**Background**

Small metalworking shops still load lathes and weld small assemblies by hand, and they cannot find people for it. They need a floor-mounted six-axis industrial robot arm that one cell can use for handling or arc welding. We are a machine builder with our own machining shop, and we expect to build 300 arms a year.

**Goals**

- Carry 6 kg at the tool face, at a reach of 1,430 mm from the base axis to the wrist centre.
- Axis speeds of 200 deg/s for the three main axes, 370 deg/s for the next two and 600 deg/s for the tool.
- Swing at least 300 degrees about the base, to serve stations nearly all round.
- Return to a taught point within 0.1 mm.
- Hold its pose when power fails, and know its position at the next start.
- Weigh no more than 150 kg.

**Constraints**

- Floor: four M16 anchors on a 250 mm square.
- Tool face: ISO 9409-1-40-4-M6.
- Our cabinet stands apart. It has six 200 V AC servo drives of up to 1.5 kW, each with a 24 V brake output and an absolute-encoder port.
- Safety to ISO 10218-1, with mechanical limits on the three main axes.
- Indoor use at 0 to 45 °C, in grinding dust and welding spatter. Grease stays in and dust stays out.
- Anything changed routinely must be reached with the arm bolted down.
- The arm without its cabinet should cost us at most 9,000 euros in parts and labour.
- No single tool may cost more than 10,000 euros.
- Two fitters with one hoist do the assembly.

---

**What 6 kg at 1.43 m asks**

I estimate the moving links, with their drives, at 24 kg (lower arm), 14 kg (elbow), 9 kg (forearm) and 2.5 kg (wrist). With the arm level, the moment about the shoulder is 9.81 × (24×0.30 + 14×0.62 + 9×1.0 + 2.5×1.28 + 6×1.36) ≈ 360 N m. About the base axis the stretched arm has an inertia of about 47 kg m². At 200 deg/s (3.49 rad/s) that is ½ × 47 × 3.49² ≈ 290 J for a stop to absorb.

**Decisions**

1. **A plain chain of links.** The shoulder stands 150 mm ahead of the base axis, the lower arm is 610 mm long, and the elbow axis is √(175² + 647²) = 670 mm from the wrist centre. Together they give 1,430 mm. A parallel linkage would bring the 3 kg elbow motor down to the shoulder, but that saves only 3 × 9.81 × 0.61 = 18 N m of 360 and adds links and bearings. A balancer is not needed either, because the shoulder reducer is rated at 412 N m.

2. **Links held from one side.** Each reducer has its own main bearings, so it also serves as the joint. A fork would need a second bearing bored in line at each joint, and its cross-piece would stand in the forearm's way. With one side open, J3 runs from −90 to +170 degrees.

3. **Iron inboard, aluminium outboard.** A kilogram at the forearm's middle costs J2 about 10 N m, so elbow, forearm and wrist are A356. The lower arm is ductile iron, a hollow section of about 127 × 65 mm with 8 mm walls. J2's peak of 1,029 N m stresses its middle by less than 20 MPa, so stiffness decides. Aluminium would need about 2.4 times the section's second moment. The turret is ductile iron and the base grey iron.

4. **J1 with an open centre.** The motor stands 84 mm beside the axis and drives a hollow cycloidal reducer through 28 and 84 teeth. The harness rises through a 36 mm bore. With the motor on the axis, the cables would go round the outside, and 340 degrees at a radius of 150 mm would drag 0.9 m of slack round the base.

5. **J2 and J3 with the motor on the axis.** Solid-shaft reducers need no extra gear stage, which serves the cost aim. The price is an outside conduit past both joints.

6. **Belts for J4 and J5.** Both use hollow strain-wave reducers, so the wrist's leads pass through them. A J5 motor on its own axis would add 100 mm to the wrist's width and block that way. It lies 216 mm back instead. A 100 × 125 mm ball bearing in the elbow's nose shares the forearm's bending moment with J4's reducer. Its inner ring is 0.03 mm tight on an aluminium hub. At 0 °C the hub shrinks 0.024 mm more than the ring, which leaves 0.006 mm. Tolerances can use that up, so the hub's limits have to be worked out for cold and warm.

7. **Stops that give way first.** One pin on the base meets one dog under the turret at both ends. J1's peak of 662 N m at 123 mm is 5.4 kN. The pin's 20 mm neck of soft S355 bears that (5.4 kN × 49 mm = 265 N m; it gives way at 345 MPa × 20³/6 = 460 N m) and bends in a crash. J2 and J3 have M16 pins in urethane sleeves, sized for twice the drive's peak: 2 × 1,029 / 0.104 = 20 kN at J2. That covers a push but not a crash: the stretched arm has about 32 kg m² about J2, or ½ × 32 × 3.49² ≈ 195 J, and at the rear stop its weight pushes on with 360 / 0.104 = 3.5 kN. Stopping it at 20 kN takes 195 / (20 − 3.5) ≈ 12 mm of travel, where the sleeve is 4.5 mm thick. J2's stop needs a longer buffer on the turret's lugs, worked out for that energy, the arm's weight and the motor's rotor, which costs some of J2's range; J3's needs the same sum.

**Torque, axis by axis**

| Axis | Needed | Rated / peak, N m | Motor and ratio | Motor speed, rpm |
|---|---|---|---|---|
| J1 | 400 N m turns the stretched arm up to speed in 0.4 s | 265 / 662 | 1.5 kW, 3 × 36.57 | 3,660 |
| J2 | 360 N m at rest | 412 / 1,029 | 1.5 kW, 126 | 4,200 |
| J3 | about 105 N m at rest | 205 / 612 | 750 W, 108 | 3,600 |
| J4 | 6.2 N m from the payload, wrist bent square | 28 / 86 | 200 W, 1.92 × 50 | 5,930 |
| J5 | 6 × 9.81 × 0.105 = 6.2 N m from the payload | 22 / 43 | 200 W, 80 | 4,930 |
| J6 | acceleration only, with a centred load | 11 / 33 | 100 W, 50 | 5,000 |

J1's main bearing allows 980 N m in service. I estimate 960 N m at the worst moving pose, and only if the controller limits the torques of J1 to J3 (J1 to 400 N m), takes at least 0.3 s to reach full speed and limits their combined speed.

**Getting cables past six joints**

- J1 twists at least 555 mm of harness by 170 degrees, or 306 deg/m. J4 twists 680 mm by 195 degrees (287 deg/m) and J5 465 mm by 135 degrees (290 deg/m). The cable is rated for 360 deg/m.
- The conduit leaves the turret, runs up the lower arm in two clamps and ends on the elbow.
- Plug blocks in elbow and forearm let each wrist motor be changed alone.
- Lithium cells keep the encoders' turn counts. They sit on their own hatch at the back of the base.

**Making 300 a year**

- *Six links:* sand castings, milled. Die-casting tools of this size would break the tooling limit, and weldments would cost fitting and straightening time. The castings need draft, cored rooms and machined seats.
- *Covers, plates, the holder bracket and the J3 stop arc:* laser-cut flat sheet and plate, with no press tools. The forearm's covers are aluminium plate with milled edges.
- *J4 hub and its spacer, J6 adapter, tool flange, J1 stop pin, cable tubes:* turned, and drilled where they take screws.
- *J1 pinion and centre gear:* hobbed, case-hardened, then ground on their fits.
- *Conduit holder, conduit fitting and lead guide:* printed in nylon, because their slanted bores and bent ducts would need costly moulds.
- *Conduit clamps:* 600 saddles and 600 caps a year justify two small moulds.
- *Gaskets:* laser-cut rubber and foam.
- *Battery board:* etched and soldered.
- *Bought:* motors with brakes and encoders, reducers, belts, pulleys, bearings, seals, connectors, cable clips, the stop pins of J2 and J3, and fasteners.

**Building it with two fitters**

1. Press the cable tube into the base and set the stop pin.
2. Bolt the J1 reducer and centre gear under the turret, lower the turret, and drive the carrier's screws from below.
3. Fit the J1 motor, then the J2 reducer and motor, then the lower arm.
4. On the bench, build the wrist, then the forearm with its J4 hub, then the elbow. Hoist them on as one unit.
5. Draw in the harness, and fit the conduit and clamps.
6. Fit the connector plate, battery hatch and covers. Grease, set the zero marks and run in.

The finished arm hangs on two slings, one in the turret's eye and one on an eyebolt in the elbow. That M8 thread faces sideways, where a plain eyebolt must not be used: it needs a swivel eye rated for side pull, and its hold in the aluminium worked out.

**Check against the brief**

- *Payload 6 kg:* met at rest, where the rated torque of every axis holds it. In motion J1's bearing has 2% in hand by estimate with the load's centre at the tool face, and less with a long gripper, so it isn't shown: the larger bearing named under speeds must cover it, and be tested.
- *Reach:* met, 1,430 mm.
- *Speeds:* the ratios give them one axis at a time, with every motor above its rated 3,000 rpm, and J4's at 5,930 of its 6,000 rpm limit; to be tested. Missed for combined moves: J1, J2 and half of J3 share 200 deg/s. J1 needs a reducer with a larger main bearing, chosen by working out its moment with all three axes at full speed and in an emergency stop from there; it adds mass and cost, and changes the seats in base and turret.
- *Swing:* met, 340 degrees.
- *Repeatability 0.1 mm:* to be tested.
- *Holding without power:* every motor has a brake. J2's must hold 360 / 126 = 2.9 N m; to be tested.
- *Position at start:* met by the battery-backed encoders.
- *Mass 150 kg:* estimated at 134 kg; to be weighed.
- *Floor, tool face and cabinet:* met, with four 18 mm holes on a 250 mm square, four M6 on a 40 mm circle, and six 200 V motors of 0.1 to 1.5 kW.
- *ISO 10218-1 and mechanical limits:* missed. Stops are fitted on J1 to J3, but J2's is too weak for a crash at full speed, and J3's is not yet worked out for one; crash behaviour and conformity to be tested.
- *Temperature and sealing:* to be tested. Spatter can melt the nylon conduit and the open motor leads, which need a heat-proof sleeve that isn't in the model yet.
- *Service bolted down:* met for cells, grease (except on J4 and J5, which have no grease port and keep their first filling: its life has to be worked out, or ports added), belts and wrist motors, though J4's belt comes off only after the leads that pass through it are unplugged. Changing J1's reducer means lifting the arm, because its screws are reached from below.
- *Two fitters, one hoist:* the order lifts one unit at a time; to be tested.
- *Cost and tooling:* not costed, so neither limit is shown; bought parts, castings, labour and each pattern and mould must be priced. Sand castings, flat covers and printed ducts serve both, and solid-shaft reducers serve the cost.

Weak spots: the conduit bends to a radius of 55 to 70 mm, under three of its diameters, so it is a wear part. That stays open until it gets wider loops or a type rated for this bend. J4 to J6 have no hard stops, which the brief asks only of the main axes, and rely on the controller. Stop pins are replaced after a crash at speed.

**A shoulder stop and a base bearing still too small**

The model that follows still has the old J2 stop and J1 reducer. Both hold up the release: the stop because an arm that breaks through it can strike someone, the reducer because the main axes miss their speeds when they move together.

design.py (build123d, millimetres) builds the pieces and their assembly, and ends with product, the parts list, where each made piece names the folder of its shop programs. Its other words: bodies: what moves as one, the first standing still; joins: how the copies of a body hold; joints: a tree, each at 0 in the pose drawn; couples: gears, screws, belts and cables; cables: drawn only; order: each copy with the way it comes from, and how far; show: about six seconds of the product at work; stands: false if it is held, hung or bolted down; mounted: what a wall, door or bench holds; carries: the load of its use; yearly: how many are made in a year; spec: the ratings, loads, sizes and flows of such a product; drives: what moves each axis; tools: tool points with their payload; unit: two parts of one bought reducer or screw. Part 1 of 5:

FILE: design.py
"""Six-axis industrial robot arm, 6 kg at a reach of 1,430 mm."""

import math
from bisect import bisect
from functools import cache
from itertools import accumulate
from typing import NamedTuple

from build123d import *


# ---------------------------------------------------------------- axes and pose
J2_X, J2_Z = 150, 398
LOWER_ARM, ELBOW_OFFSET, FOREARM = 610, 175, 647
FLANGE_OUT = 105  # wrist centre to flange face
SWING, LEAN, DIP = -4, 51.5, 35.5
BEND = 35
J1_RANGE, J2_RANGE, J3_RANGE = 170, (-85, 150), (-90, 170)  # from upright arm and level forearm; J3 folds until the forearm lies parallel over the shoulder
OVERRUN = 0.5  # degrees from the end of each of these ranges to its stop

TURRET = Rot(0, 0, SWING)
ARM = TURRET * Pos(J2_X, 0, J2_Z) * Rot(0, -90 - LEAN, 0) * Rot(-90, 0, 0)  # x to the elbow, y forward, z along J2
J3_X, J3_Z = J2_X - LOWER_ARM * math.sin(math.radians(LEAN)), J2_Z + LOWER_ARM * math.cos(math.radians(LEAN))
ELBOW = TURRET * Pos(J3_X, 0, J3_Z) * Rot(0, DIP, 0) * Pos(0, 0, ELBOW_OFFSET)  # x along J4; the forearm shares it
WRIST = ELBOW * Pos(FOREARM, 0, 0) * Rot(0, BEND, 0)  # x along J6, y along J5

DRAFT, LEAD_IN, PILOT_PLAY, RUN_PLAY = 1.2, 0.8, 0.02, 0.05
RIM_BREAK = 0.4  # the open edges of the castings' milled faces and holes are broken by this in their programs, and drawn sharp
PITCH = {3: 0.5, 4: 0.7, 5: 0.8, 6: 1, 8: 1.25, 10: 1.5, 16: 2}
CLEARANCE = {3: 3.4, 4: 4.5, 5: 5.5, 6: 6.6, 8: 9, 10: 11}
CAP_HEAD = {3: 5.5, 4: 7, 5: 8.5, 6: 10, 8: 13, 10: 16}
KEY_AF = {3: 2.5, 4: 3, 5: 4, 6: 5, 8: 6, 10: 8}
SUNK_HEAD, POINT = 2.24, 140  # head of ISO 10642 in diameters; drill point angle
RING_CORD, GROOVE_W, GROOVE_DEPTH = 2, 2.8, 1.5  # O-rings and their grooves: 25% squeeze
GASKET_T, GASKET_GAP = 1, 0.8  # flat gaskets, free and squeezed
FOAM_T, FOAM_W, REBATE_DEPTH, REBATE_W = 3, 4.5, 2, 5  # foam frames and the rebates that they lie in: 33% squeeze
# J2 and J3 each have one screwed-in stop pin in a urethane sleeve. It bears twice the drive's peak, and is replaced after a crash.
STOP_STUD, STOP_STUD_L, STOP_D, STOP_L, STOP_HEAD = 16, 18, 25, 18, 19  # the head keeps the sleeve on the pin


def top(z, x=0, y=0):
    return Plane((x, y, z), (1, 0, 0), (0, 0, 1))


def under(z, x=0, y=0):
    return Plane((x, y, z), (1, 0, 0), (0, 0, -1))


def near(y, x=0, z=0):
    return Plane((x, y, z), (1, 0, 0), (0, -1, 0))


def far(y, x=0, z=0):
    return Plane((x, y, z), (1, 0, 0), (0, 1, 0))


def front(x, y=0, z=0):
    return Plane((x, y, z), (0, 1, 0), (1, 0, 0))


def rear(x, y=0, z=0):
    return Plane((x, y, z), (0, -1, 0), (-1, 0, 0))


def flipped(face):
    return Plane(face.origin, face.x_dir, -face.z_dir)


def bolt_circle(count, pcd, start=0):
    angles = [math.radians(start + 360 * k / count) for k in range(count)]
    return [(pcd / 2 * math.cos(a), pcd / 2 * math.sin(a)) for a in angles]


def polar(r, angle, aside=0):
    """The point at r along that direction, and aside to its left."""
    c, s = math.cos(math.radians(angle)), math.sin(math.radians(angle))
    return r * c - aside * s, r * s + aside * c


def grid(xs, ys):
    return [(x, y) for x in xs for y in ys]


def both_sides(spots):
    return [(x, side * y) for x, y in spots for side in (1, -1)]


class Holes(NamedTuple):
    """Equal holes in a face whose z points out of the metal. kind: through, blind, flat or reamed."""
    face: Plane
    spots: list
    d: float
    depth: float
    kind: str = "through"
    thread: int = 0
    thread_depth: float = 0
    sink: float = 0


class Seat(NamedTuple):
    """A round machined recess in a face whose z points out of the metal."""
    face: Plane
    d: float
    depth: float
    lead_in: float = LEAD_IN


def threads(face, spots, d, depth, through=False):
    drilled = depth if through else math.ceil(depth + 2 * PITCH[d])
    return Holes(face, spots, round(d - PITCH[d] + 0.01, 1), drilled, "through" if through else "blind", d, depth)


def zero_mark(face):
    """A witness mark. Two of them in line set an axis within half a motor turn, and the encoder gives the rest."""
    return Holes(face, [(0, 0)], 3, 1.5, "blind")


def ring_recess(face, ring_bore):
    """Holds an O-ring by its outside against a reducer's carrier, so that no grease reaches the screw holes."""
    return Seat(face, ring_bore + 2.1 * RING_CORD, GROOVE_DEPTH, 0)


class Screws(NamedTuple):
    """Equal screws. face is that of the tapped piece, z toward the heads; grip is what they clamp."""
    face: Plane
    spots: list
    d: int
    length: float
    grip: float
    standard: str = "ISO4762"

    def tapped(self, face=None, through=0):
        depth = through or math.ceil(self.length - self.grip + 1.6 * PITCH[self.d])
        return threads(face or self.face, self.spots, self.d, depth, bool(through))

    def under_gasket(self):
        """Their threads, where a gasket lies between the face and the tapped piece."""
        return self._replace(grip=self.grip + GASKET_GAP).tapped(self.face.offset(-GASKET_GAP))

    def clear(self, face=None):
        sink = round(SUNK_HEAD * self.d, 1) if self.standard == "ISO10642" else 0
        return Holes((face or self.face).offset(self.grip), self.spots, CLEARANCE[self.d], self.grip, sink=sink)


class Dowel(NamedTuple):
    """A clocking pin."""
    face: Plane
    spot: tuple
    d: int
    length: int

    @property
    def depth(self):
        return self.length / 2 + 0.3

    def hole(self, face=None):
        return Holes(face or self.face, [self.spot], self.d, self.depth, "reamed")

    def slip_hole(self, place):
        """Its hole in the mating piece, which stands at place."""
        face = Plane(place.inverse() * self.face.location * Pos(*self.spot))
        return Holes(flipped(face), [(0, 0)], self.d + PILOT_PLAY, self.depth, "reamed")


# ---------------------------------------------------------------- modelling helpers
def outline(corners):
    """A polygon; a third number rounds that corner."""
    points = [c[:2] for c in corners]
    turn = sum(a[0] * b[1] - a[1] * b[0] for a, b in zip(points, points[1:] + points[:1]))
    with BuildSketch() as shape:
        Polygon(*(points if turn > 0 else points[::-1]), align=None)
        for x, y, *radius in corners:
            if radius:
                fillet(shape.vertices().sort_by_distance((x, y, 0))[0], radius[0])
    return shape.sketch


def mirrored(corners):
    return corners + [(-x, *rest) for x, *rest in corners[::-1]]


def box_outline(x0, x1, y0, y1, radius):
    return outline([(x0, y0, radius), (x1, y0, radius), (x1, y1, radius), (x0, y1, radius)])


def round_outline(d, x=0, y=0):
    with BuildSketch() as shape:
        with Locations((x, y)):
            Circle(d / 2)
    return shape.sketch


def wrapped(*circles):
    """The outline of a band drawn tight round circles (x, y, r), given anticlockwise."""
    pairs = list(zip(circles, circles[1:] + circles[:1]))
    normals = [math.atan2(b[1] - a[1], b[0] - a[0]) - math.acos((a[2] - b[2]) / math.dist(a[:2], b[:2])) for a, b in pairs]

    def on(circle, angle):
        return circle[0] + circle[2] * math.cos(angle), circle[1] + circle[2] * math.sin(angle)

    with BuildSketch() as shape:
        with BuildLine():
            for (a, b), leave, onward in zip(pairs, normals, normals[1:] + normals[:1]):
                Line(on(a, leave), on(b, leave))
                ThreePointArc(on(b, leave), on(b, leave + (onward - leave) % math.tau / 2), on(b, onward))
        make_face()
    return shape.sketch


def turned(profile, face=Plane.XY):
    """A solid of revolution about the face's z, from corners (r, z)."""
    with BuildPart() as part:
        revolve(Plane.XZ * outline(profile), Axis.Z)
    return face.location * part.part


def tube(outer, inner, z0, z1, face=Plane.XY):
    return turned([(inner / 2, z0), (outer / 2, z0), (outer / 2, z1), (inner / 2, z1)], face)


def raised(shape, face, height, taper=0.0, edge=0.0):
    """An outline raised from a face, with draft and a radius round its top."""
    with BuildPart() as part:
        extrude(shape, amount=height, taper=taper)
        if edge:
            fillet(part.faces().sort_by(Axis.Z)[-1 if height > 0 else 0].edges(), edge)
    return face.location * part.part


def wall(shape, face, thickness, edge):
    """An outline that stands upright about the face, with draft on both sides and rounded edges."""
    box, half = shape.bounding_box(), thickness / 2
    tip = half - box.size.Y * math.tan(math.radians(DRAFT))
    taper = outline([(box.min.Y - 1, -half), (box.max.Y + 1, -tip), (box.max.Y + 1, tip), (box.min.Y - 1, half)])
    with BuildPart() as part:
        extrude(shape, amount=thickness, both=True)
        add(raised(taper, front(box.min.X - 1), box.size.X + 2), mode=Mode.INTERSECT)
        fillet([e for e in part.edges(Select.NEW) if (e @ 0.5).Y > box.min.Y + 0.1], edge)
    return face.location * part.part


def blend(part, radius, where=lambda middle: True):
    """Fillets the corners that the last step made."""
    fillet([edge for edge in part.edges(Select.NEW) if where(edge @ 0.5)], radius)


def drill(*patterns):
    for h in patterns:
        r, major = h.d / 2, (h.thread or h.d) / 2
        mouth = [(h.sink / 2, 0), (major, major - h.sink / 2)] if h.sink else [(major, 0)]
        step = [(major, -h.thread_depth), (r, -h.thread_depth)] if 0 < h.thread_depth < h.depth else []
        point = r / math.tan(math.radians(POINT / 2)) if h.kind in ("blind", "reamed") else 0
        cutter = turned([(0, 0), *mouth, *step, (r if step else major, -h.depth), (0, -h.depth - point)])
        add([h.face.location * Pos(*spot) * cutter for spot in h.spots], mode=Mode.SUBTRACT)


def bore(*seats):
    for s in seats:
        r = s.d / 2
        mouth = [(r + s.lead_in, 0), (r, -s.lead_in)] if s.lead_in else [(r, 0)]
        add(turned([(0, 0), *mouth, (r, -s.depth), (0, -s.depth)], s.face), mode=Mode.SUBTRACT)


def clear_above(face, shape, height=12):
    """Machines a flat: takes off what stands above the face within the outline."""
    add(raised(shape, face, height), mode=Mode.SUBTRACT)


# ---------------------------------------------------------------- catalogue sizes of motors and reducers
class Motor(NamedTuple):
    frame: float
    pilot: float
    pcd: float
    bolt: int
    flange: float
    shaft: float
    shaft_length: float
    body: float
    cap: float
    cap_length: float
    key: int = 0
    tapped: bool = False
    pilot_h: float = 3
    outlet: float = 17.5  # from the body back to the encoder's socket

    def spots(self):
        return bolt_circle(4, self.pcd, 45)

    def seats(self, name, face, depth):
        """The recess for the O-ring round its pilot, and the bore for the pilot."""
        return {f"{name} ring": Seat(face, self.pilot + 2.6 * RING_CORD, GROOVE_DEPTH, 0), name: Seat(face.offset(-GROOVE_DEPTH), self.pilot, depth - GROOVE_DEPTH, 0.5)}


PILOT_H = 3
MOTOR_1 = MOTOR_2 = Motor(100, 95, 115, 8, 12, 19, 52, 162, 80, 46, key=6, pilot_h=5)
MOTOR_3 = Motor(80, 70, 90, 5, 8, 19, 35, 92, 66, 30, key=6, pilot_h=5)
MOTOR_45 = Motor(60, 50, 70, 4, 9, 11, 22, 78, 40, 22, key=4, tapped=True, outlet=5)  # 100 behind the flange with brake and encoder
MOTOR_6 = Motor(40, 30, 46, 3, 5, 8, 22, 70, 38, 22, key=3, pilot_h=5, outlet=6)


class Cycloidal(NamedTuple):
    """z runs from the case's mounting face toward the output."""
    d: float
    flange: float
    spigot: float
    back: float
    nose: float
    carrier: float
    out: float
    case_bolts: list
    case_bolt: int
    carrier_bolts: list
    carrier_bolt: int


REDUCER_1 = Cycloidal(181, 53, 150, 8, 53, 140, 68, bolt_circle(12, 166, 15), 8, bolt_circle(8, 104, 22.5), 8)
REDUCER_2 = Cycloidal(159, 18, 130, 34, 25, 118, 32, bolt_circle(16, 147, 11.25), 6, bolt_circle(9, 80), 10)
REDUCER_3 = Cycloidal(133, 14, 113, 24, 30, 94, 38, bolt_circle(16, 123, 11.25), 5, bolt_circle(9, 60), 8)


class StrainWave(NamedTuple):
    """Hollow-shaft unit; z runs from its fixed face toward the output."""
    d: float
    body: float
    body_length: float
    flange: float
    pilot: float
    out_pilot: float
    shaft: float
    bore: float
    shaft_out: float
    fixed_bolts: list
    out_bolts: list
    bolt: int


REDUCER_4 = StrainWave(110, 90, 34, 16, 60, 90, 36, 29, 29, bolt_circle(8, 77, 22.5), bolt_circle(12, 102, 15), 4)
REDUCER_5 = StrainWave(80, 64, 20, 12, 45, 40, 25, 19, 23, bolt_circle(8, 55, 22.5), bolt_circle(8, 74, 22.5), 3)
# J6 unit: flange, pilot, nose and output as diameter and height above the mounting face
R6_D, R6_FLANGE, R6_PILOT, R6_NOSE, R6_NOSE_H, R6_OUT_D, R6_OUT = 79, 10, 48, 62, 24, 40, 27
LUG_SHEET, LUG_L = 0.8, 14  # earth terminals
CARRIER_RINGS = {1: 80, 2: 36, 3: 36}  # O-ring bores
# Each gear's teeth are thinned by the backlash. Together that allows 0.22 of centre error and run-out, of which fits, quench and boring take 0.12
J1_GEAR_MODULE, J1_PINION_TEETH, J1_GEAR_TEETH, BACKLASH = 1.5, 28, 84, 0.08
BELT_PITCH, BELT_W, BELT_BACK, PULLEY_W = 3, 9, 1.2, 13  # HTD 3M
PULLEY_GAP = {4: 4, 5: 8}  # from the motor's flange
J4_TEETH, J5_TEETH = (26, 50), (40, 40)  # on the motor, on the reducer
LEAD_D, EARTH_D, LEAD_PITCH, LEAD_BEND, CLIP_H, SADDLE_H = 4, 3, 4.2, 12, 8, 6  # the leads of J4 to J6 and what holds them

# ---------------------------------------------------------------- base
FOOT, FOOT_R, FOOT_H, FOOT_PARTING, FOOT_RELIEF, RELIEF_W = 290, 25, 17, 12, 5, 134
FLOOR_BOLTS = grid((-125, 125), (-125, 125))  # M16 anchors
FLOOR_DOWELS = both_sides([(130, 98), (-98, 130)])
BASE_TOP, DECK, BASE_WALL = 185, 163, 9
DRUM = [(126, FOOT_PARTING), (117, 128, 120), (101, BASE_TOP - 3)]
BOX_REAR, BOX_W, BOX_TOP, BOX_WALL = -165, 194, 176, 12
WINDOW_Z, WINDOW_W, WINDOW_H = 96, 150, 118
POST_X, POST_T, POST_W, POST_SHOULDER, POST_TOP = -149, 29, 110, 229, 254
# The J1 stop pin is a fuse of mild steel. Its neck bears the drive's peak (5.4 kN), and in a crash at full speed (290 J) it bends by 30 degrees under 19 kN at most.
# Its thick foot stays straight in a deep socket and lifts out.
J1_STOP_R, J1_STOP_TOP = 123, 228
J1_STOP_NECK, J1_STOP_FOOT, J1_STOP_DEPTH = 20, 28, 42
SOCKET_BOSS_X, SOCKET_BOSS_W, SOCKET_BOSS_Z = (-147, -82), 60, 126  # under the roof of the box
NOTCH_W, NOTCH_Y, NOTCH_Z = 50, 103, 122
BASE_MOUTH, CABLE_WAY = 196, 36
J1_CARRIER_Z = 181
J1_CASE_Z = J1_CARRIER_Z + REDUCER_1.out
J1_TUBE_D, J1_TUBE_SEAT, J1_TUBE_TOP, PRESS = 42, 12, 342, 0.05
DRAIN_R, DRAIN_Z, DRAIN_D = 36, 171, 6  # old grease leaves under the J1 carrier for the far notch
PLATE_T, PLATE_W, PLATE_H = 4, 182, 152
BOTTOM_D, BOTTOM_T, BOTTOM_SEAT = 224, 2, 7

J1_CARRIER_SCREWS = Screws(under(J1_CARRIER_Z), REDUCER_1.carrier_bolts, 8, 30, 16)
PLATE_SCREWS = Screws(rear(BOX_REAR - GASKET_GAP, z=WINDOW_Z), grid((-84, 84), (-68, 0, 68)) + grid((-28, 28), (-68, 68)), 5, 12, PLATE_T)
BOTTOM_SCREWS = Screws(under(BOTTOM_SEAT), bolt_circle(4, 212), 4, 8, BOTTOM_T, "ISO7380")
PILLAR_X, PILLAR_Y, PILLAR_T, PILLAR_W, PILLAR_END = -84, 18, 16, 20, 37  # hangs from the deck behind the window, and carries the harness clamp and the earth screw
HARNESS_Z, HARNESS_D, HARNESS_L, HARNESS_AXIS = 70, 35, 14, 22  # the clamp from which the harness twists
HARNESS_SCREWS = Screws(rear(PILLAR_X, PILLAR_Y, HARNESS_Z), grid((0,), (-25, 25)), 5, 55, 2 * HARNESS_AXIS)
J1_STOP_SCREW = Screws(rear(SOCKET_BOSS_X[0], z=BOX_TOP - 30), [(0, 0)], 6, 12, 0, "ISO4026")  # bears in a groove of the pin's foot
DRAIN_PLUG = Screws(far(NOTCH_Y - 1, z=DRAIN_Z), [(0, 0)], 8, 10, 0, "ISO7380")
BASE_EARTH = Screws(rear(PILLAR_X, PILLAR_Y, 113), [(0, 0)], 5, 8, LUG_SHEET)
J1_DOWEL = Dowel(top(J1_CARRIER_Z), (52, 0), 8, 16)
BASE_SEATS = {
    "carrier": Seat(top(BASE_TOP), REDUCER_1.carrier, BASE_TOP - J1_CARRIER_Z),
    "carrier ring": ring_recess(top(J1_CARRIER_Z), CARRIER_RINGS[1]),
    "tube": Seat(top(J1_CARRIER_Z - GROOVE_DEPTH), J1_TUBE_D, J1_TUBE_SEAT - GROOVE_DEPTH),
    "cable way": Seat(top(J1_CARRIER_Z - J1_TUBE_SEAT), CABLE_WAY, J1_CARRIER_Z - J1_TUBE_SEAT - DECK, 0),
    "bottom cover": Seat(under(FOOT_RELIEF), BOTTOM_D + 2, BOTTOM_SEAT - FOOT_RELIEF, 0),
    "stop pin way": Seat(top(POST_TOP, -J1_STOP_R), J1_STOP_FOOT + 1, POST_TOP - BOX_TOP, 0),
}
BASE_HOLES = {
    "floor bolt spot faces": Holes(top(FOOT_H), FLOOR_BOLTS, 30, 2, "flat"),
    "floor bolt holes": Holes(under(0), FLOOR_BOLTS, 18, FOOT_H),
    "floor dowel holes": Holes(under(0), FLOOR_DOWELS, 8, FOOT_H),
    "carrier spot faces": Holes(under(DECK), J1_CARRIER_SCREWS.spots, 16, J1_CARRIER_Z - J1_CARRIER_SCREWS.grip - DECK, "flat"),
    "carrier screw holes": Holes(top(J1_CARRIER_Z), J1_CARRIER_SCREWS.spots, CLEARANCE[8], J1_CARRIER_SCREWS.grip),
    "dowel hole": J1_DOWEL.hole(),
    "connector plate threads": PLATE_SCREWS.under_gasket(),
    "stop pin socket": Holes(top(BOX_TOP, -J1_STOP_R), [(0, 0)], J1_STOP_FOOT, J1_STOP_DEPTH, "flat"),
    "stop screw thread": J1_STOP_SCREW.tapped(through=J1_STOP_SCREW.length),
    "harness clamp threads": HARNESS_SCREWS.tapped(through=PILLAR_T),
    "zero mark": zero_mark(top(POST_TOP, POST_X)),
    "grease way": Holes(top(J1_CARRIER_Z - GROOVE_DEPTH), [(0, DRAIN_R)], DRAIN_D, J1_CARRIER_Z - GROOVE_DEPTH - DRAIN_Z + 2, "blind"),
    "grease drain": DRAIN_PLUG.tapped()._replace(depth=NOTCH_Y - DRAIN_R - 3),
    "bottom cover threads": BOTTOM_SCREWS.tapped(),
    "earth thread": BASE_EARTH.tapped(),
}


def side_notches(inset=0):
    shape = box_outline(-NOTCH_W / 2 - inset, NOTCH_W / 2 + inset, NOTCH_Y - inset, 150, 6 + inset)
    return [Rot(0, 0, turn) * raised(shape, top(NOTCH_Z - inset), 80, 0 if inset else -DRAFT) for turn in (0, 180)]


def post_outline():
    return outline(mirrored([(POST_W / 2, BOX_TOP - 2), (POST_W / 2 - 2, POST_SHOULDER, 8), (10, POST_TOP, 8)]))


def foot_relief():
    """The cross under the foot that leaves four pads standing."""
    corner = [(RELIEF_W / 2, FOOT), (RELIEF_W / 2, 98), (98, RELIEF_W / 2), (FOOT, RELIEF_W / 2)]
    return outline([p for x, y in ((1, 1), (1, -1), (-1, -1), (-1, 1)) for p in [(x * u, y * v) for u, v in corner][::x * y]])


@cache
def base_outside():
    foot = box_outline(-FOOT / 2, FOOT / 2, -FOOT / 2, FOOT / 2, FOOT_R)
    with BuildPart() as base:
        add(turned([(0, FOOT_PARTING), *DRUM, (DRUM[-1][0] - 0.1, BASE_TOP), (0, BASE_TOP)]))
        add(raised(box_outline(BOX_REAR - 6, 0, -BOX_W / 2, BOX_W / 2, 9), top(FOOT_PARTING), BOX_TOP - FOOT_PARTING, DRAFT, edge=4))
        blend(base, 4, lambda p: p.Z > FOOT_H)
        add(raised(foot, top(FOOT_PARTING), FOOT_H - FOOT_PARTING, 3, edge=3))
        blend(base, 4, lambda p: p.Z > FOOT_H - 1)
        add(raised(foot, under(FOOT_PARTING), FOOT_PARTING, 2))
        add(side_notches(), mode=Mode.SUBTRACT)
        blend(base, 2.5)
        add(wall(post_outline(), front(POST_X), POST_T, 2.5))
        add(raised(foot_relief(), top(0), FOOT_RELIEF, 10), mode=Mode.SUBTRACT)
    return base.part


@cache
def base_room():
    inner = [(BASE_MOUTH / 2, FOOT_RELIEF), (BASE_MOUTH / 2, 24, 3), (DRUM[0][0] - BASE_WALL - 2, 36, 6), (DRUM[1][0] - BASE_WALL, 126, 110), (97, DECK, 6)]
    with BuildPart() as room:
        add(turned([(0, FOOT_RELIEF), *inner, (0, DECK)]))
        add(side_notches(BASE_WALL), mode=Mode.SUBTRACT)
        add(raised(box_outline(-WINDOW_W / 2, WINDOW_W / 2, -WINDOW_H / 2, WINDOW_H / 2, 10), front(BOX_REAR - 8, z=WINDOW_Z), 30))
        add(raised(box_outline(-85, 85, -68, DECK - WINDOW_Z - 1, 8), rear(BOX_REAR + BOX_WALL + 102, z=WINDOW_Z), 100, edge=3))
        add(raised(box_outline(*SOCKET_BOSS_X, -SOCKET_BOSS_W / 2, SOCKET_BOSS_W / 2, 8), under(DECK + 1), DECK + 1 - SOCKET_BOSS_Z, edge=4), mode=Mode.SUBTRACT)
        add(raised(box_outline(0, PILLAR_T, -PILLAR_W / 2, PILLAR_W / 2, 3), under(DECK + 1, PILLAR_X, PILLAR_Y), DECK + 1 - PILLAR_END, edge=2), mode=Mode.SUBTRACT)
    return room.part


def make_base():
    with BuildPart() as base:
        add(base_outside())
        add(base_room(), mode=Mode.SUBTRACT)
        split(bisect_by=front(BOX_REAR))
        bore(*BASE_SEATS.values())
        drill(*BASE_HOLES.values())
    return base.part


# ---------------------------------------------------------------- turret
RING_R, RING_PARTING, RING_TOP, J1_LAND_R = 110, 270, 298, 94
DOME_R, DOME_TOP = 74, 343
J1_MOTOR_Y, J1_MOTOR_Z, J1_PAD = J1_GEAR_MODULE * (J1_PINION_TEETH + J1_GEAR_TEETH) / 2, 350, 108
GEAR_ROOM_D, GEAR_ROOM_TOP, PINION_ROOM_D, PINION_ROOM_Z = 136, 319, 76, 284
J1_BEARING, J1_SEAL = (55, 72, 9), (42, 55, 7)  # 6811 and a lip seal: bore, outside, width
J1_SEAL_Z, BEARING_PRESS, BEARING_FLOAT = 333, 0.01, 0.5  # inner rings are pressed on; outer rings slide in their seats
CHEEK_Y, CHEEK_T = -60, 38
CHEEK = [(-75, RING_TOP - 10), (-73, 386, 62), (J2_X - 28, J2_Z + 70), (J2_X + 20, J2_Z - 74), (76, RING_TOP - 10)]
SHOULDER_R, SHOULDER_NEAR, SHOULDER_FAR, J2_CASE_Y = 84, -112, -25, -92
EYE_Y, EYE_Z, EYE_R, EYE_HOLE, EYE_T = -45, 503, 20, 22, 16
LUG_Y, LUG_Z, LUG_R, LUG_T = -98, 498, 12, 14
J2_STOP_R, J2_STOP_ANGLE, STOP_LUG_R, STOP_LUG_W = 104, 15, 114, 26  # the arm's stop pin, ahead of its centre line, and the two lugs that it meets
MARK_X, MARK_W, MARK_Z, MARK_STEP = (-131, -100), 32, 232, (-116, 247)
DOG_X, DOG_W, DOG_Z, DOG_ROOT = (97, 130), 14, 217, 44  # meets the base's stop pin at both ends of the range
OUTLET_X, OUTLET_Z, OUTLET_Y, OUTLET_D, OUTLET_SLOT = -14, 360, -75, 36, (-33, 28)
OUTLET_FLAT = [(-100, 314), (27, 314, 10.5), (27, 470), (-100, 470)]
OUTLET_PLATE_T, FITTING_T = 2, 5
# The conduit leaves downward through a hollow in the ring, under the lower arm's sweep and over the base's post
MOUTH_Y, MOUTH_Z, MOUTH_SLOPE, MOUTH_D, MOUTH_DEPTH = -106, 315, 30, 50, 13
MOUTH = Plane((OUTLET_X, MOUTH_Y, MOUTH_Z), (1, 0, 0), (0, *polar(-1, MOUTH_SLOPE)))
GATE_LAND = (-22, 22, -RING_PARTING - 20, -RING_PARTING, 2)  # where the runner is milled off
J1_GREASE = (-50, 12)
J2_GREASE = Plane((J2_X, -50, J2_Z), (0, 1, 0), (math.cos(math.pi / 3), 0, math.sin(math.pi / 3))).offset(SHOULDER_R - 1.1)
TIE_HOLES = [(48, 372), (84, 328)]  # the casting is screwed down through them on the mill

J1_CASE_SCREWS = Screws(under(J1_CASE_Z), REDUCER_1.case_bolts, 8, 65, REDUCER_1.flange)
J1_MOTOR_SCREWS = Screws(top(J1_MOTOR_Z, y=J1_MOTOR_Y), MOTOR_1.spots(), 8, 25, MOTOR_1.flange)
J2_CASE_SCREWS = Screws(near(J2_CASE_Y, J2_X, J2_Z), REDUCER_2.case_bolts, 6, 30, REDUCER_2.flange)
J2_MOTOR_SCREWS = Screws(far(SHOULDER_FAR, J2_X, J2_Z), MOTOR_2.spots(), 8, 25, MOTOR_2.flange)
FITTING_SCREWS = Screws(near(OUTLET_Y, OUTLET_X, OUTLET_Z), grid((-30, 30), (-22, 16)), 4, 16, OUTLET_PLATE_T + FITTING_T)
GRIP_SCREWS = Screws(top(DOME_TOP), grid((-36, 36), (0,)), 4, 10, 4)  # outside the relief over the gear's bearing
TURRET_SEATS = {
    "J1 case": Seat(under(J1_CASE_Z), REDUCER_1.spigot, REDUCER_1.back + 1),
    "bearing": Seat(under(GEAR_ROOM_TOP), J1_BEARING[1] + PILOT_PLAY, J1_BEARING[2] + BEARING_FLOAT),
    "bearing relief": Seat(under(GEAR_ROOM_TOP + J1_BEARING[2]), 66, J1_SEAL_Z - 1 - GEAR_ROOM_TOP - J1_BEARING[2], 0),
    "seal": Seat(under(J1_SEAL_Z - 1), J1_SEAL[1], J1_SEAL[2] + 1),
    "tube way": Seat(top(DOME_TOP), J1_TUBE_D + 3, DOME_TOP - J1_SEAL_Z - J1_SEAL[2], 0),  # bored with the J1 motor's seat, as the datum of the seats below
    **MOTOR_1.seats("J1 motor", J1_MOTOR_SCREWS.face, MOTOR_1.pilot_h + 1),
    "J2 flange": Seat(near(SHOULDER_NEAR, J2_X, J2_Z), REDUCER_2.d + 1, J2_CASE_Y - SHOULDER_NEAR),
    "J2 case": Seat(J2_CASE_SCREWS.face, REDUCER_2.spigot, REDUCER_2.back + 1),
    **MOTOR_2.seats("J2 motor", J2_MOTOR_SCREWS.face, SHOULDER_FAR - J2_CASE_Y - REDUCER_2.back - 1),
}
TURRET_HOLES = {
    "J1 case threads": J1_CASE_SCREWS.tapped(),
    "J1 motor threads": J1_MOTOR_SCREWS.tapped(),
    "J2 case threads": J2_CASE_SCREWS.tapped(),
    "J2 motor threads": J2_MOTOR_SCREWS.tapped(),
    "conduit fitting threads": FITTING_SCREWS.tapped(),
    "cable grip threads": GRIP_SCREWS.tapped(),
    "lifting eye": Holes(near(EYE_Y - EYE_T / 2, J2_X), [(0, EYE_Z + 3)], EYE_HOLE, EYE_T),
    "zero lug thread": threads(near(LUG_Y, J2_X), [(0, LUG_Z)], 10, LUG_T, True),
    "zero mark threads": threads(top(RING_PARTING), both_sides([(-122, 10)]), 5, 8),
    "zero mark pin hole": Holes(top(RING_PARTING), [(-122, 0)], 8, 10, "blind"),
    "J1 grease spot face": Holes(top(DOME_TOP), [J1_GREASE], 14, 2, "flat"),
    "J1 grease thread": threads(top(DOME_TOP - 2), [J1_GREASE], 6, 9)._replace(depth=DOME_TOP - GEAR_ROOM_TOP),
    "J2 grease thread": threads(J2_GREASE, [(0, 0)], 6, 9)._replace(depth=42),
    "tie holes": Holes(near(CHEEK_Y - CHEEK_T / 2), TIE_HOLES, 8, CHEEK_T),
}


def outlet_slot(wider=0):
    half, (low, high) = OUTLET_D / 2 + wider, OUTLET_SLOT
    return box_outline(-half, half, low - wider, high + wider, 10.5 + wider)


def stop_lug(lean, side):
    """Stands in the stop pin's way where the lower arm has that angle; side is 1 behind it and -1 ahead."""
    angle = 90 - lean + side * OVERRUN - J2_STOP_ANGLE
    face, heel, root = side * STOP_D / 2, side * (STOP_D / 2 + STOP_LUG_W), SHOULDER_R - 18
    return outline([polar(root, angle, face), (*polar(STOP_LUG_R, angle, face), 3), (*polar(STOP_LUG_R - 8, angle, heel), 8), polar(root, angle, heel + 4 * side)])


@cache
def turret_outside():
    with BuildPart() as turret:
        add(turned([(0, RING_PARTING), (DOME_R + 1.5, RING_PARTING), (DOME_R, DOME_TOP, 8), (0, DOME_TOP)]))
        add(raised(box_outline(-J1_PAD / 2, J1_PAD / 2, -J1_PAD / 2, J1_PAD / 2, 14), top(RING_PARTING, y=J1_MOTOR_Y), J1_MOTOR_Z - RING_PARTING, DRAFT))
        blend(turret, 4, lambda p: p.Z > RING_PARTING + 1)
        add(turned([(0, RING_PARTING), (RING_R, RING_PARTING), (RING_R - 0.8, RING_TOP, 4), (0, RING_TOP + 12)]))
        blend(turret, 3, lambda p: p.Z > RING_PARTING + 1)
        add(raised(round_outline(MOUTH_D + 4), MOUTH.offset(-MOUTH_DEPTH - 2), 60), mode=Mode.SUBTRACT)
        add(wall(outline(CHEEK), near(CHEEK_Y), CHEEK_T, 4))
        add(turned([(0, J1_CASE_Z), (J1_LAND_R, J1_CASE_Z), (J1_LAND_R + 1, J1_CASE_Z + 2), (RING_R - 0.5, J1_CASE_Z + 2, 2), (RING_R, RING_PARTING), (0, RING_PARTING)]))
        add(turned([(0, -SHOULDER_FAR), (SHOULDER_R - 2, -SHOULDER_FAR), (SHOULDER_R, -J2_CASE_Y), (SHOULDER_R, -SHOULDER_NEAR), (0, -SHOULDER_NEAR)], near(0, J2_X, J2_Z)))
        blend(turret, 4)
        eye = [(-42, J2_Z + 64), (42, J2_Z + 64), (0, EYE_Z + 2.2 * EYE_R, EYE_R)]
        add(wall(outline(eye), near(EYE_Y, J2_X), EYE_T, 3))
        blend(turret, 3)
        add(raised(box_outline(*GATE_LAND), far(J1_MOTOR_Y + J1_PAD / 2 - 2), 3))
        lug = [(-26, J2_Z + 76), (26, J2_Z + 76), (0, LUG_Z + 2.3 * LUG_R, LUG_R)]
        add(raised(outline(lug), near(LUG_Y + LUG_T, J2_X), LUG_T))
        for lean, side in zip(J2_RANGE, (1, -1)):
            add(raised(stop_lug(lean, side), near(SHOULDER_NEAR, J2_X, J2_Z), SHOULDER_NEAR - OUTLET_Y))
        with BuildPart():
            add(raised(box_outline(*MARK_X, -MARK_W / 2, MARK_W / 2, 3), under(RING_PARTING), RING_PARTING - MARK_Z, DRAFT, edge=2))
            add(raised(outline([(MARK_STEP[0] - 0.5, MARK_Z - 1), (*MARK_STEP, 2), (0, MARK_STEP[1]), (0, MARK_Z - 1)]), near(MARK_W), 2 * MARK_W), mode=Mode.SUBTRACT)
        with BuildPart():
            add(raised(box_outline(*DOG_X, -DOG_ROOT / 2, DOG_ROOT / 2, 4), under(RING_PARTING), RING_PARTING - DOG_Z, DRAFT))
            flank = [(DOG_W / 2, DOG_Z - 1), (DOG_W / 2 + 0.4, J1_STOP_TOP + 3, 4), (DOG_ROOT, RING_PARTING + 1)]
            add(raised(outline(mirrored(flank)), front(DOG_X[0] - 1), DOG_ROOT), mode=Mode.INTERSECT)
    return turret.part


@cache
def turret_room():
    with BuildPart() as room:
        add(turned([(0, J1_CASE_Z), (GEAR_ROOM_D / 2, J1_CASE_Z), (GEAR_ROOM_D / 2, GEAR_ROOM_TOP, 4), (0, GEAR_ROOM_TOP)]))
        add(turned([(0, PINION_ROOM_Z), (PINION_ROOM_D / 2, PINION_ROOM_Z, 6), (PINION_ROOM_D / 2, J1_MOTOR_Z), (0, J1_MOTOR_Z)], top(0, y=J1_MOTOR_Y)))
        add(turned([(0, -SHOULDER_FAR), (44, -SHOULDER_FAR), (44, 60), (61.5, 60), (61.5, -SHOULDER_NEAR), (0, -SHOULDER_NEAR)], near(0, J2_X, J2_Z)))
    return room.part


def make_turret():
    with BuildPart() as turret:
        add(turret_outside())
        add(turret_room(), mode=Mode.SUBTRACT)
        clear_above(near(OUTLET_Y), outline(OUTLET_FLAT), 6)
        add(raised(outlet_slot(), FITTING_SCREWS.face, OUTLET_Y - CHEEK_Y - CHEEK_T / 2 - 1), mode=Mode.SUBTRACT)
        bore(*TURRET_SEATS.values())
        drill(*TURRET_HOLES.values())
    return turret.part


# ---------------------------------------------------------------- lower arm
ARM_PARTING, ARM_FLAT, ARM_COVER_T = -146, -170, 2
# along the arm, back, front, outer face, inner face, fullness of the section
ARM_ROWS = [(0, -80, 80, -178, -122, 6), (45, -85, 75, -177, -122, 6), (100, -85, 65, -173, -122, 5), (160, -82, 56, -174, -120, 4), (260, -78, 49, -175, -110, 3.5),
            (380, -71, 44, -175, -108, 3.5), (470, -66, 48, -175, -108, 3.5), (548, -64, 57, -173, -110, 5), (LOWER_ARM, -63, 64, -177, -110, 6)]
ARM_ROOM = [(30, -50, 46, -163, -144, 4), (70, -68, 54, -164, -141, 4), (110, -76, 54, -165, -131, 4), (160, -74, 48, -166, -128, 4), (260, -70, 41, -167, -118, 3.5),
            (380, -63, 36, -167, -116, 3.5), (470, -58, 40, -167, -116, 3.5), (515, -54, 41, -166, -121, 4), (550, -38, 32, -164, -137, 4), (585, -30, 28, -163, -142, 4)]


class Hub(NamedTuple):
    x: float
    r: float
    inner_face: float
    carrier_face: float
    pocket_r: float
    pocket_floor: float
    flat_end: float


HUB_2 = Hub(0, 83, -120, J2_CASE_Y - REDUCER_2.out, 68, -144, 98)
J3_CASE_Y = -86
HUB_3 = Hub(LOWER_ARM, 66, -108, J3_CASE_Y - REDUCER_3.out, 50, -142, 546)
CORE_HOLES, CORE_HOLE_D, CORE_PLUG, CORE_PLUG_Z, BOND_PLAY = [(300, -14), (430, -11)], 36, (40, 6), -109, 0.1
CLAMP_X, CLAMP_Y, CLAMP_PAD_Z, CLAMP_W, CLAMP_L, CLAMP_SCREW_Y, CLAMP_PAD_BLEND = (136, 518.5), -10, -177, 22, 78, 30, 3
CONDUIT_D, CONDUIT_Z, CONDUIT_GROOVE = 42.5, -201, 1.1
CLAMP_H, SLEEVE_D, SLEEVE_HOLE, COLLAR_D, COLLAR_T = 28, 9, 9.3, 11, 1  # steel sleeves take the screws' load in the plastic fittings

J2_CARRIER_SCREWS = Screws(under(HUB_2.carrier_face), REDUCER_2.carrier_bolts, 10, 35, 18)
J3_CARRIER_SCREWS = Screws(under(HUB_3.carrier_face, LOWER_ARM), REDUCER_3.carrier_bolts, 8, 30, 16)
SHOULDER_COVER_SCREWS = Screws(under(ARM_FLAT), [(76, -38), (76, 58), (-75, 0)], 3, 8, ARM_COVER_T, "ISO10642")
KNEE_COVER_SCREWS = Screws(under(ARM_FLAT, LOWER_ARM), [(57, 0), *both_sides([(-44, 36)])], 3, 6, ARM_COVER_T, "ISO7380")
CLAMP_SCREWS = Screws(under(CLAMP_PAD_Z), grid(CLAMP_X, (-CLAMP_Y - CLAMP_SCREW_Y, -CLAMP_Y + CLAMP_SCREW_Y)), 6, 40, CLAMP_H + COLLAR_T)
J2_DOWEL = Dowel(top(HUB_2.carrier_face), (-40, 0), 6, 14)
J3_DOWEL = Dowel(top(HUB_3.carrier_face, LOWER_ARM), (-30, 0), 5, 12)
J3_STOP_R, STOP_BOSS_D = 82, 32
ARM_TIES = [(CLAMP_X[0], CLAMP_Y - 17), (CLAMP_X[0], CLAMP_Y + 17), (CLAMP_X[1], CLAMP_Y - 17)]  # under the clamps; the casting is screwed down through them beside each hub
ARM_STOPS = {"J2": top(HUB_2.inner_face, *polar(J2_STOP_R, J2_STOP_ANGLE)), "J3": top(HUB_3.inner_face - 2, LOWER_ARM - J3_STOP_R)}
ARM_NIPPLES = {"J2": under(HUB_2.pocket_floor + 2), "J3": under(HUB_3.pocket_floor + 2, LOWER_ARM)}  # fresh grease enters at each carrier and leaves beside the motor
ARM_SEATS = {
    "J2 carrier": Seat(top(HUB_2.inner_face), REDUCER_2.carrier, HUB_2.inner_face - HUB_2.carrier_face),
    "J3 case relief": Seat(top(HUB_3.inner_face, LOWER_ARM), REDUCER_3.spigot + 2, 10),
    "J3 carrier": Seat(top(HUB_3.inner_face - 10, LOWER_ARM), REDUCER_3.carrier, HUB_3.inner_face - 10 - HUB_3.carrier_face),
    "J2 carrier ring": ring_recess(J2_DOWEL.face, CARRIER_RINGS[2]),
    "J3 carrier ring": ring_recess(J3_DOWEL.face, CARRIER_RINGS[3]),
    "J2 screw face": Seat(under(HUB_2.pocket_floor), 100, 2, 0),
    "J3 screw face": Seat(under(HUB_3.pocket_floor, LOWER_ARM), 78, 2, 0),
    **{f"core plug {k + 1}": Seat(top(CORE_PLUG_Z + 2, *spot), CORE_PLUG[0] + BOND_PLAY, CORE_PLUG[1] + 2, 0) for k, spot in enumerate(CORE_HOLES)},
}
ARM_HOLES = {
    "J2 screw holes": J2_CARRIER_SCREWS.clear(),
    "J3 screw holes": J3_CARRIER_SCREWS.clear(),
    "J2 dowel hole": J2_DOWEL.hole(),
    "J3 dowel hole": J3_DOWEL.hole(),
    "shoulder cover threads": SHOULDER_COVER_SCREWS.tapped(),
    "elbow end cover threads": KNEE_COVER_SCREWS.tapped(),
    "clamp threads": CLAMP_SCREWS.tapped(through=18),
    **{f"{joint} stop pin spot face": Holes(face.offset(2), [(0, 0)], STOP_D + 2, 2, "flat") for joint, face in ARM_STOPS.items()},
    **{f"{joint} stop pin thread": threads(face, [(0, 0)], STOP_STUD, STOP_STUD_L + 1, True) for joint, face in ARM_STOPS.items()},
    **{f"{joint} grease thread": threads(face, [(0, 0)], 6, 9)._replace(depth=18) for joint, face in ARM_NIPPLES.items()},
    "J2 zero pin hole": Holes(top(HUB_2.inner_face), [(LUG_Z - J2_Z, 0)], 8, 6, "flat"),
    "J3 zero mark": zero_mark(near(0.5 - HUB_3.r, LOWER_ARM, HUB_3.inner_face - 6)),
    "drain holes": Holes(top(ARM_FLAT + 4), CORE_HOLES, 8, 10),
    "tie holes": Holes(under(CLAMP_PAD_Z), [(x, -y) for x, y in ARM_TIES], 8, HUB_3.inner_face - CLAMP_PAD_Z),
}


def section(x, y0, y1, z0, z1, fullness):
    """A rounded section of the arm; both halves lean in from the parting by twice the draft."""
    y, half, edges = (y0 + y1) / 2, (y1 - y0) / 2, []
    mid = min(max(ARM_PARTING, z0 + 8), z1 - 8)
    for high in (z1 - mid, z0 - mid):
        lean = math.tan(math.radians(2 * DRAFT)) * abs(high)
        turns = [k * math.pi / 400 for k in range(401)]
        rise = [abs(math.sin(t)) ** (2 / fullness) if 0 < k < 400 else 0 for k, t in enumerate(turns)]
        fine = [Vector(x, y + (half - lean * r) * math.copysign(abs(math.cos(t)) ** (2 / fullness), math.cos(t)), mid + high * r) for t, r in zip(turns, rise)]
        run = [0, *accumulate((b - a).length for a, b in zip(fine, fine[1:]))]
        spots = [(bisect(run, s := run[-1] * k / 20) - 1, s) for k in range(1, 20)]
        points = [fine[0], *(fine[i] + (fine[i + 1] - fine[i]) * ((s - run[i]) / (run[i + 1] - run[i])) for i, s in spots), fine[-1]]
        ways = [Vector(0, -lean, way * high).normalized() * (run[-1] / 20) for way in (1, -1)]
        edges.append(Edge.make_spline(points, ways, parameters=list(range(21)), scale=False))
    return Wire(edges)


def lofted(rows, count=20):
    """A smooth solid through the rows, laid at even steps on curves that never overshoot them."""
    rates = [[(v - u) / (b[0] - a[0]) for u, v in zip(a, b)] for a, b in zip(rows, rows[1:])]
    slopes = [rates[0], *([2 * p * q / (p + q) if p * q > 0 else 0 for p, q in zip(a, b)] for a, b in zip(rates, rates[1:])), rates[-1]]
    sections = []
    for i in range(count):
        x = rows[0][0] + (rows[-1][0] - rows[0][0]) * i / (count - 1)
        k = min(bisect([r[0] for r in rows], x), len(rows) - 1) - 1
        h = rows[k + 1][0] - rows[k][0]
        t = (x - rows[k][0]) / h
        sections.append(section(*((1 + 2 * t) * (1 - t) ** 2 * a + t * (1 - t) ** 2 * h * p + t * t * (3 - 2 * t) * b + t * t * (t - 1) * h * q
                                  for a, b, p, q in zip(rows[k], rows[k + 1], slopes[k], slopes[k + 1]))))
    return Solid.make_loft(sections)


def clamp_pad(x):
    return box_outline(x - CLAMP_W / 2 - 4, x + CLAMP_W / 2 + 4, -CLAMP_Y - CLAMP_L / 2 - 3, -CLAMP_Y + CLAMP_L / 2 + 3, 6)


@cache
def arm_outside():
    with BuildPart() as arm:
        add(lofted(ARM_ROWS))
        for x in CLAMP_X:
            add(raised(clamp_pad(x), under(CLAMP_PAD_Z + 24), 24, 3))
            blend(arm, CLAMP_PAD_BLEND)
        for hub in (HUB_2, HUB_3):
            outer, inner = ARM_FLAT, hub.inner_face
            lean = math.tan(math.radians(DRAFT))
            add(turned([(0, outer), (hub.r - lean * (ARM_PARTING - outer), outer), (hub.r, ARM_PARTING), (hub.r - lean * (inner - ARM_PARTING), inner), (0, inner)], top(0, hub.x)))
        for face in ARM_STOPS.values():
            add(raised(round_outline(STOP_BOSS_D), face.offset(-8), 9.5, 3))
    return arm.part


@cache
def arm_room():
    with BuildPart() as room:
        add(lofted(ARM_ROOM))
        for face in ARM_STOPS.values():
            add(raised(round_outline(STOP_BOSS_D), flipped(face), STOP_STUD_L + 1, 3), mode=Mode.SUBTRACT)
        for hub in (HUB_2, HUB_3):
            add(turned([(0, hub.pocket_floor), (hub.pocket_r - 1, hub.pocket_floor, 4), (hub.pocket_r, ARM_FLAT - 10), (0, ARM_FLAT - 10)], top(0, hub.x)))
        for x, y in CORE_HOLES:
            add(raised(round_outline(CORE_HOLE_D, x, y), top(-130), 30, 2))
    return room.part


def arm_flat(hub):
    return box_outline(*sorted((hub.flat_end, hub.x + math.copysign(110, hub.x - hub.flat_end))), -110, 110, 1)


def make_lower_arm():
    with BuildPart() as arm:
        add(arm_outside())
        for hub in (HUB_2, HUB_3):
            clear_above(under(ARM_FLAT), arm_flat(hub))
        add(arm_room(), mode=Mode.SUBTRACT)
        bore(*ARM_SEATS.values())
        drill(*ARM_HOLES.values())
    return arm.part


# ---------------------------------------------------------------- elbow housing
ELBOW_PARTING, ELBOW_COVER_T = 2, 3
PAN_R, PAN_BOTTOM, PAN_WALL, PAN_FLOOR, PAN_FRONT, PAN_CORNER = 101, -82, 12, 30, 40, 12
J4_MOTOR_Z, TAB_W, TAB_BOTTOM, TAB_INSIDE = -91, 100, -131, (76, -125)  # 297 mm belt
NOSE = [(PAN_FRONT, 114), (70, 83), (122, 73.3), (137, 72.5)]  # along J4, radius
NOSE_END, J4_FIXED_X = NOSE[-1][0], 42
J4_BEARING, J4_BEARING_X, NOSE_SEAT_X = (100, 125, 13), 123.5, 121  # a sealed 6820 in the nose takes over half of the forearm's moment from the reducer's ring
J4_BEARING_PRESS = 0.03  # the aluminium journal shrinks more than the ring in the cold, and grows into its C3 clearance when warm
J4_SPACER_BORE, J4_SPACER_D, J4_END_PLAY = 100.2, 106, 0.2  # a spacer shuts the inner ring in between the hub's shoulder and the forearm
FLOOR_RIBS, RIB_T, RIB_R, RIB_H = (0, 45, 90, 135, 180), 6, 49, 18  # tie the reducer's floor to the cone
NECK_W, NECK_FRONT, ELBOW_WALL = 132, 122, 7
BLISTER_D, BLISTER_END, BLISTER_WALL = 57, 136.5, 5  # under the nose, round the encoder of the J4 motor
J3_MOTOR_Y, J3_MOTOR_FLAT, KNEE_BACK, J3_BOSS_Y = -46, (116, 86, 34), -51, -43
J3_BOSS = [(-56, -134, 30), (ELBOW_PARTING, -132.5), (ELBOW_PARTING, -125), (56, -125), (56, -215, 32), (ELBOW_PARTING, -216.5), (-56, -215, 32)]  # keeps the motor's threads out of the grease
J3_BOSS_BEVEL = 1  # what is left of it round the motor's flat
J3_WALL = J3_MOTOR_Y - J3_CASE_Y - REDUCER_3.back - 0.5

KNEE_PLATE = [(ELBOW_PARTING, -ELBOW_OFFSET, 74), (100, -126, 20), (98, -117, 22), (ELBOW_PARTING, -142, 50), (-77, -118, 24), (-72, -168, 31)]
KNEE_PADS, PAD_W, PAD_H = [((-90, -118), (-90, -153)), ((-71, -103), (-35, -103))], 15, 4
ENTRY_X, ENTRY_Z, ENTRY_Y, ENTRY_PLATE, ENTRY_HOLE, ENTRY_T = 21, -42, -94, 34, 26, 2
ENTRY_WALL, ENTRY_SLANT, ENTRY_TURN = PAN_WALL - PAN_R - ENTRY_Y, 45, -25  # the leads pass the plate at a slant and lie close, so that the lower arm clears them
GROMMET_D, GROMMET_FLANGE, GROMMET_SQUEEZE = ENTRY_HOLE + 1.4, (30, 2), 0.4  # its flange is shut in under the entry plate
TIE_ALONG, TIE_ASIDE, TIE_T = 23.5, 15, 1  # the clip that holds both trunks ahead of the grommet, and its screw
MARK_TAB = (8, 76.3)  # zero mark of J4: width, radius
STOP_BOSS = (-62, -40, -120, -88, 136)  # across, high, front
BRACKET_T, HOLDER_FOOT = 6, 6
J4_PLATE_T, J4_LEAD_WAY = 4, (58, -26)
J3_GREASE = (47.5, 0)
J3_STOP_RADII, J3_STOP_T = (68, 90), 18
CONE_PLUG_X = 80

J3_CASE_SCREWS = Screws(near(J3_CASE_Y, z=-ELBOW_OFFSET), REDUCER_3.case_bolts, 5, 25, REDUCER_3.flange)
J3_MOTOR_SCREWS = Screws(far(J3_MOTOR_Y, z=-ELBOW_OFFSET), MOTOR_3.spots(), 5, 16, MOTOR_3.flange)
J4_FIXED_SCREWS = Screws(rear(J4_FIXED_X), REDUCER_4.fixed_bolts, 4, 20, J4_FIXED_X - PAN_FLOOR)
J4_PLATE_SCREWS = Screws(rear(PAN_FLOOR), grid((-66, -50, 50, 66), (-54,)), 4, 12, J4_PLATE_T + 0.8)
COVER_SPOTS = [(side * 95 * math.sin(a), 95 * math.cos(a)) for a in map(math.radians, (28, 64)) for side in (1, -1)] + grid((-95, 95), (-16,)) + grid((-80, 80), (-76,)) + grid((-44, 44), (TAB_BOTTOM + 11,))
ELBOW_COVER_SCREWS = Screws(rear(-GASKET_GAP), COVER_SPOTS, 4, 12, ELBOW_COVER_T)
ENTRY_SCREWS = Screws(near(ENTRY_Y, ENTRY_X, ENTRY_Z), grid((-13, 13), (-13, 13)), 3, 6, ENTRY_T, "ISO10642")
TIE_SCREW = Screws(ENTRY_SCREWS.face, [polar(TIE_ALONG, ENTRY_TURN, TIE_ASIDE)], 4, 8, TIE_T, "ISO7380")
HOLDER_SCREWS = Screws(near(J3_CASE_Y), grid((92, 110), (-130,)), 6, 25, BRACKET_T + HOLDER_FOOT + COLLAR_T)
J3_STOP_SCREWS = Screws(J3_CASE_SCREWS.face, [polar(sum(J3_STOP_RADII) / 2, angle) for angle in (20, 42, 64)], 8, 25, 10)
CONE_SLOPE = (NOSE[1][1] - NOSE[2][1]) / (NOSE[2][0] - NOSE[1][0])
CONE_PLUG = Screws(Plane((CONE_PLUG_X, 0, NOSE[1][1] - CONE_SLOPE * (CONE_PLUG_X - NOSE[1][0])), (0, 1, 0), (CONE_SLOPE, 0, 1)), [(0, 0)], 5, 8, 0, "ISO7380")
BLOCK_SCREWS = Screws(rear(PAN_FLOOR), [(64, 42), (26, 72)], 3, 10, 4)
SPACER, LEAD_PLATE_T = (8, 4.3, 20), 2  # the lead plate stands over the J4 pulley
LEAD_PLATE_SCREWS = Screws(rear(PAN_FLOOR, 46), grid((0,), (-15, 15)), 4, 35, SPACER[2] + LEAD_PLATE_T + SADDLE_H, "ISO7380")
ELBOW_EARTH = Screws(rear(PAN_FLOOR), [(-24, 68)], 5, 8, LUG_SHEET)
ELBOW_SEATS = {
    "J4 pilot": Seat(front(J4_FIXED_X), REDUCER_4.pilot, J4_FIXED_X - PAN_FLOOR),
    "J4 bearing": Seat(front(NOSE_END), J4_BEARING[1] + PILOT_PLAY, NOSE_END - NOSE_SEAT_X),
    "J3 case": Seat(J3_CASE_SCREWS.face, REDUCER_3.spigot, REDUCER_3.back + 0.5),
    "grommet": Seat(ENTRY_SCREWS.face, GROMMET_FLANGE[0] + 1, GROMMET_FLANGE[1] - GROMMET_SQUEEZE, 0),
    **MOTOR_3.seats("J3 motor", J3_MOTOR_SCREWS.face, J3_WALL),
}
ELBOW_HOLES = {
    "J3 case threads": J3_CASE_SCREWS.tapped(),
    "J3 motor threads": J3_MOTOR_SCREWS.tapped(),
    "J3 grease thread": threads(J3_MOTOR_SCREWS.face, [J3_GREASE], 6, J3_WALL, True),
    "J4 screw holes": J4_FIXED_SCREWS.clear(),
    "motor plate threads": J4_PLATE_SCREWS.tapped(through=J4_FIXED_X - PAN_FLOOR + 2),
    "J4 lead way": Holes(rear(PAN_FLOOR), [(-J4_LEAD_WAY[0], J4_LEAD_WAY[1])], 14, J4_FIXED_X - PAN_FLOOR),
    "plug block threads": BLOCK_SCREWS.tapped(),
    "lead plate threads": LEAD_PLATE_SCREWS.tapped(through=J4_FIXED_X - PAN_FLOOR),
    "earth thread": ELBOW_EARTH.tapped(through=J4_FIXED_X - PAN_FLOOR),
    "cover threads": ELBOW_COVER_SCREWS.under_gasket(),
    "entry plate threads in the wall": ENTRY_SCREWS._replace(spots=ENTRY_SCREWS.spots[:2]).tapped(through=ENTRY_WALL),
    "entry plate threads in the floor": ENTRY_SCREWS._replace(spots=ENTRY_SCREWS.spots[2:]).tapped(),
    "cable entry": Holes(ENTRY_SCREWS.face, [(0, 0)], ENTRY_HOLE, ENTRY_WALL + 1),
    "lead tie thread": TIE_SCREW.tapped(),
    "stop threads": J3_STOP_SCREWS.tapped(),
    "J3 zero mark": zero_mark(near(J3_CASE_Y, -REDUCER_3.d / 2 - 4, -ELBOW_OFFSET)),
    "J4 zero mark": zero_mark(far(NOSE[2][1], NOSE_END - 6)),
    "cone plug thread": CONE_PLUG.tapped(through=9),
    "holder threads": HOLDER_SCREWS.tapped(),
    "accessory threads": threads(near(J3_CASE_Y - PAD_H), [spot for pad in KNEE_PADS for spot in pad], 8, 12),
}
ENTRY_FLAT = [(-14, ENTRY_Z - 20), (70, ENTRY_Z - 20), (70, ENTRY_Z + 20), (-14, ENTRY_Z + 20)]


def pan_outline(r, bottom, tab_w, tab_bottom, corner):
    with BuildSketch() as pan:
        Circle(r)
        Rectangle(2 * r, r, align=(Align.CENTER, Align.MAX), mode=Mode.SUBTRACT)
        side = [(r, 0), (r, bottom, corner), (tab_w / 2, bottom, 8.5), (tab_w / 2, tab_bottom, 8.5)]
        add(outline(mirrored(side)))
    return pan.sketch


def pan_rim():
    return pan_outline(PAN_R, PAN_BOTTOM, TAB_W, TAB_BOTTOM, PAN_CORNER)


def pan_inside():
    return pan_outline(PAN_R - PAN_WALL, PAN_BOTTOM + PAN_WALL, *TAB_INSIDE, 8.5)


def motor_window():
    return box_outline(-TAB_INSIDE[0] / 2, TAB_INSIDE[0] / 2, TAB_INSIDE[1], J4_MOTOR_Z + 33, 8.5)


def knee_pad(ends):
    return wrapped(*((*end, PAD_W / 2) for end in ends))


def drafted_slab(shape, back_y, face_y, lean=0, edge=0):
    """Stands across the parting. Its back falls away from there by the draft, and so does its face by lean."""
    reach = 130
    fall, rise = (reach * math.tan(math.radians(angle)) for angle in (DRAFT, lean))
    back = [(ELBOW_PARTING - reach, back_y - fall), (ELBOW_PARTING, back_y), (ELBOW_PARTING + reach, back_y - fall)]
    ahead = [(ELBOW_PARTING + reach, face_y), *[(ELBOW_PARTING, face_y - rise)] * bool(lean), (ELBOW_PARTING - reach, face_y)]
    with BuildPart() as slab:
        add(raised(shape, near(back_y - 60), -60.5, edge=edge))
        add(raised(outline(back + ahead), top(-2 * ELBOW_OFFSET), 2 * ELBOW_OFFSET), mode=Mode.INTERSECT)
    return slab.part


def knee_plate(face=J3_CASE_Y, lean=0):
    """Carries J3."""
    return drafted_slab(wrapped(*KNEE_PLATE), KNEE_BACK, face, lean, 6)


def j3_boss():
    """Carries the J3 motor. Its rim is cast with a bevel, so that facing leaves no square edge."""
    with BuildPart() as boss:
        add(raised(outline(J3_BOSS), near(J3_BOSS_Y + 0.5), J3_BOSS_Y - KNEE_BACK + 10))
        chamfer(boss.faces().sort_by(Axis.Y)[-1].edges(), J3_BOSS_Y + 0.5 - J3_MOTOR_Y + J3_BOSS_BEVEL)
        add(drafted_slab(centred_outline(4 * PAN_R, 3 * ELBOW_OFFSET, 1), J3_BOSS_Y, KNEE_BACK - 8), mode=Mode.INTERSECT)
    return boss.part


def j3_motor_flat():
    w, h, r = J3_MOTOR_FLAT
    return box_outline(-w / 2, w / 2, -h / 2, h / 2, r)
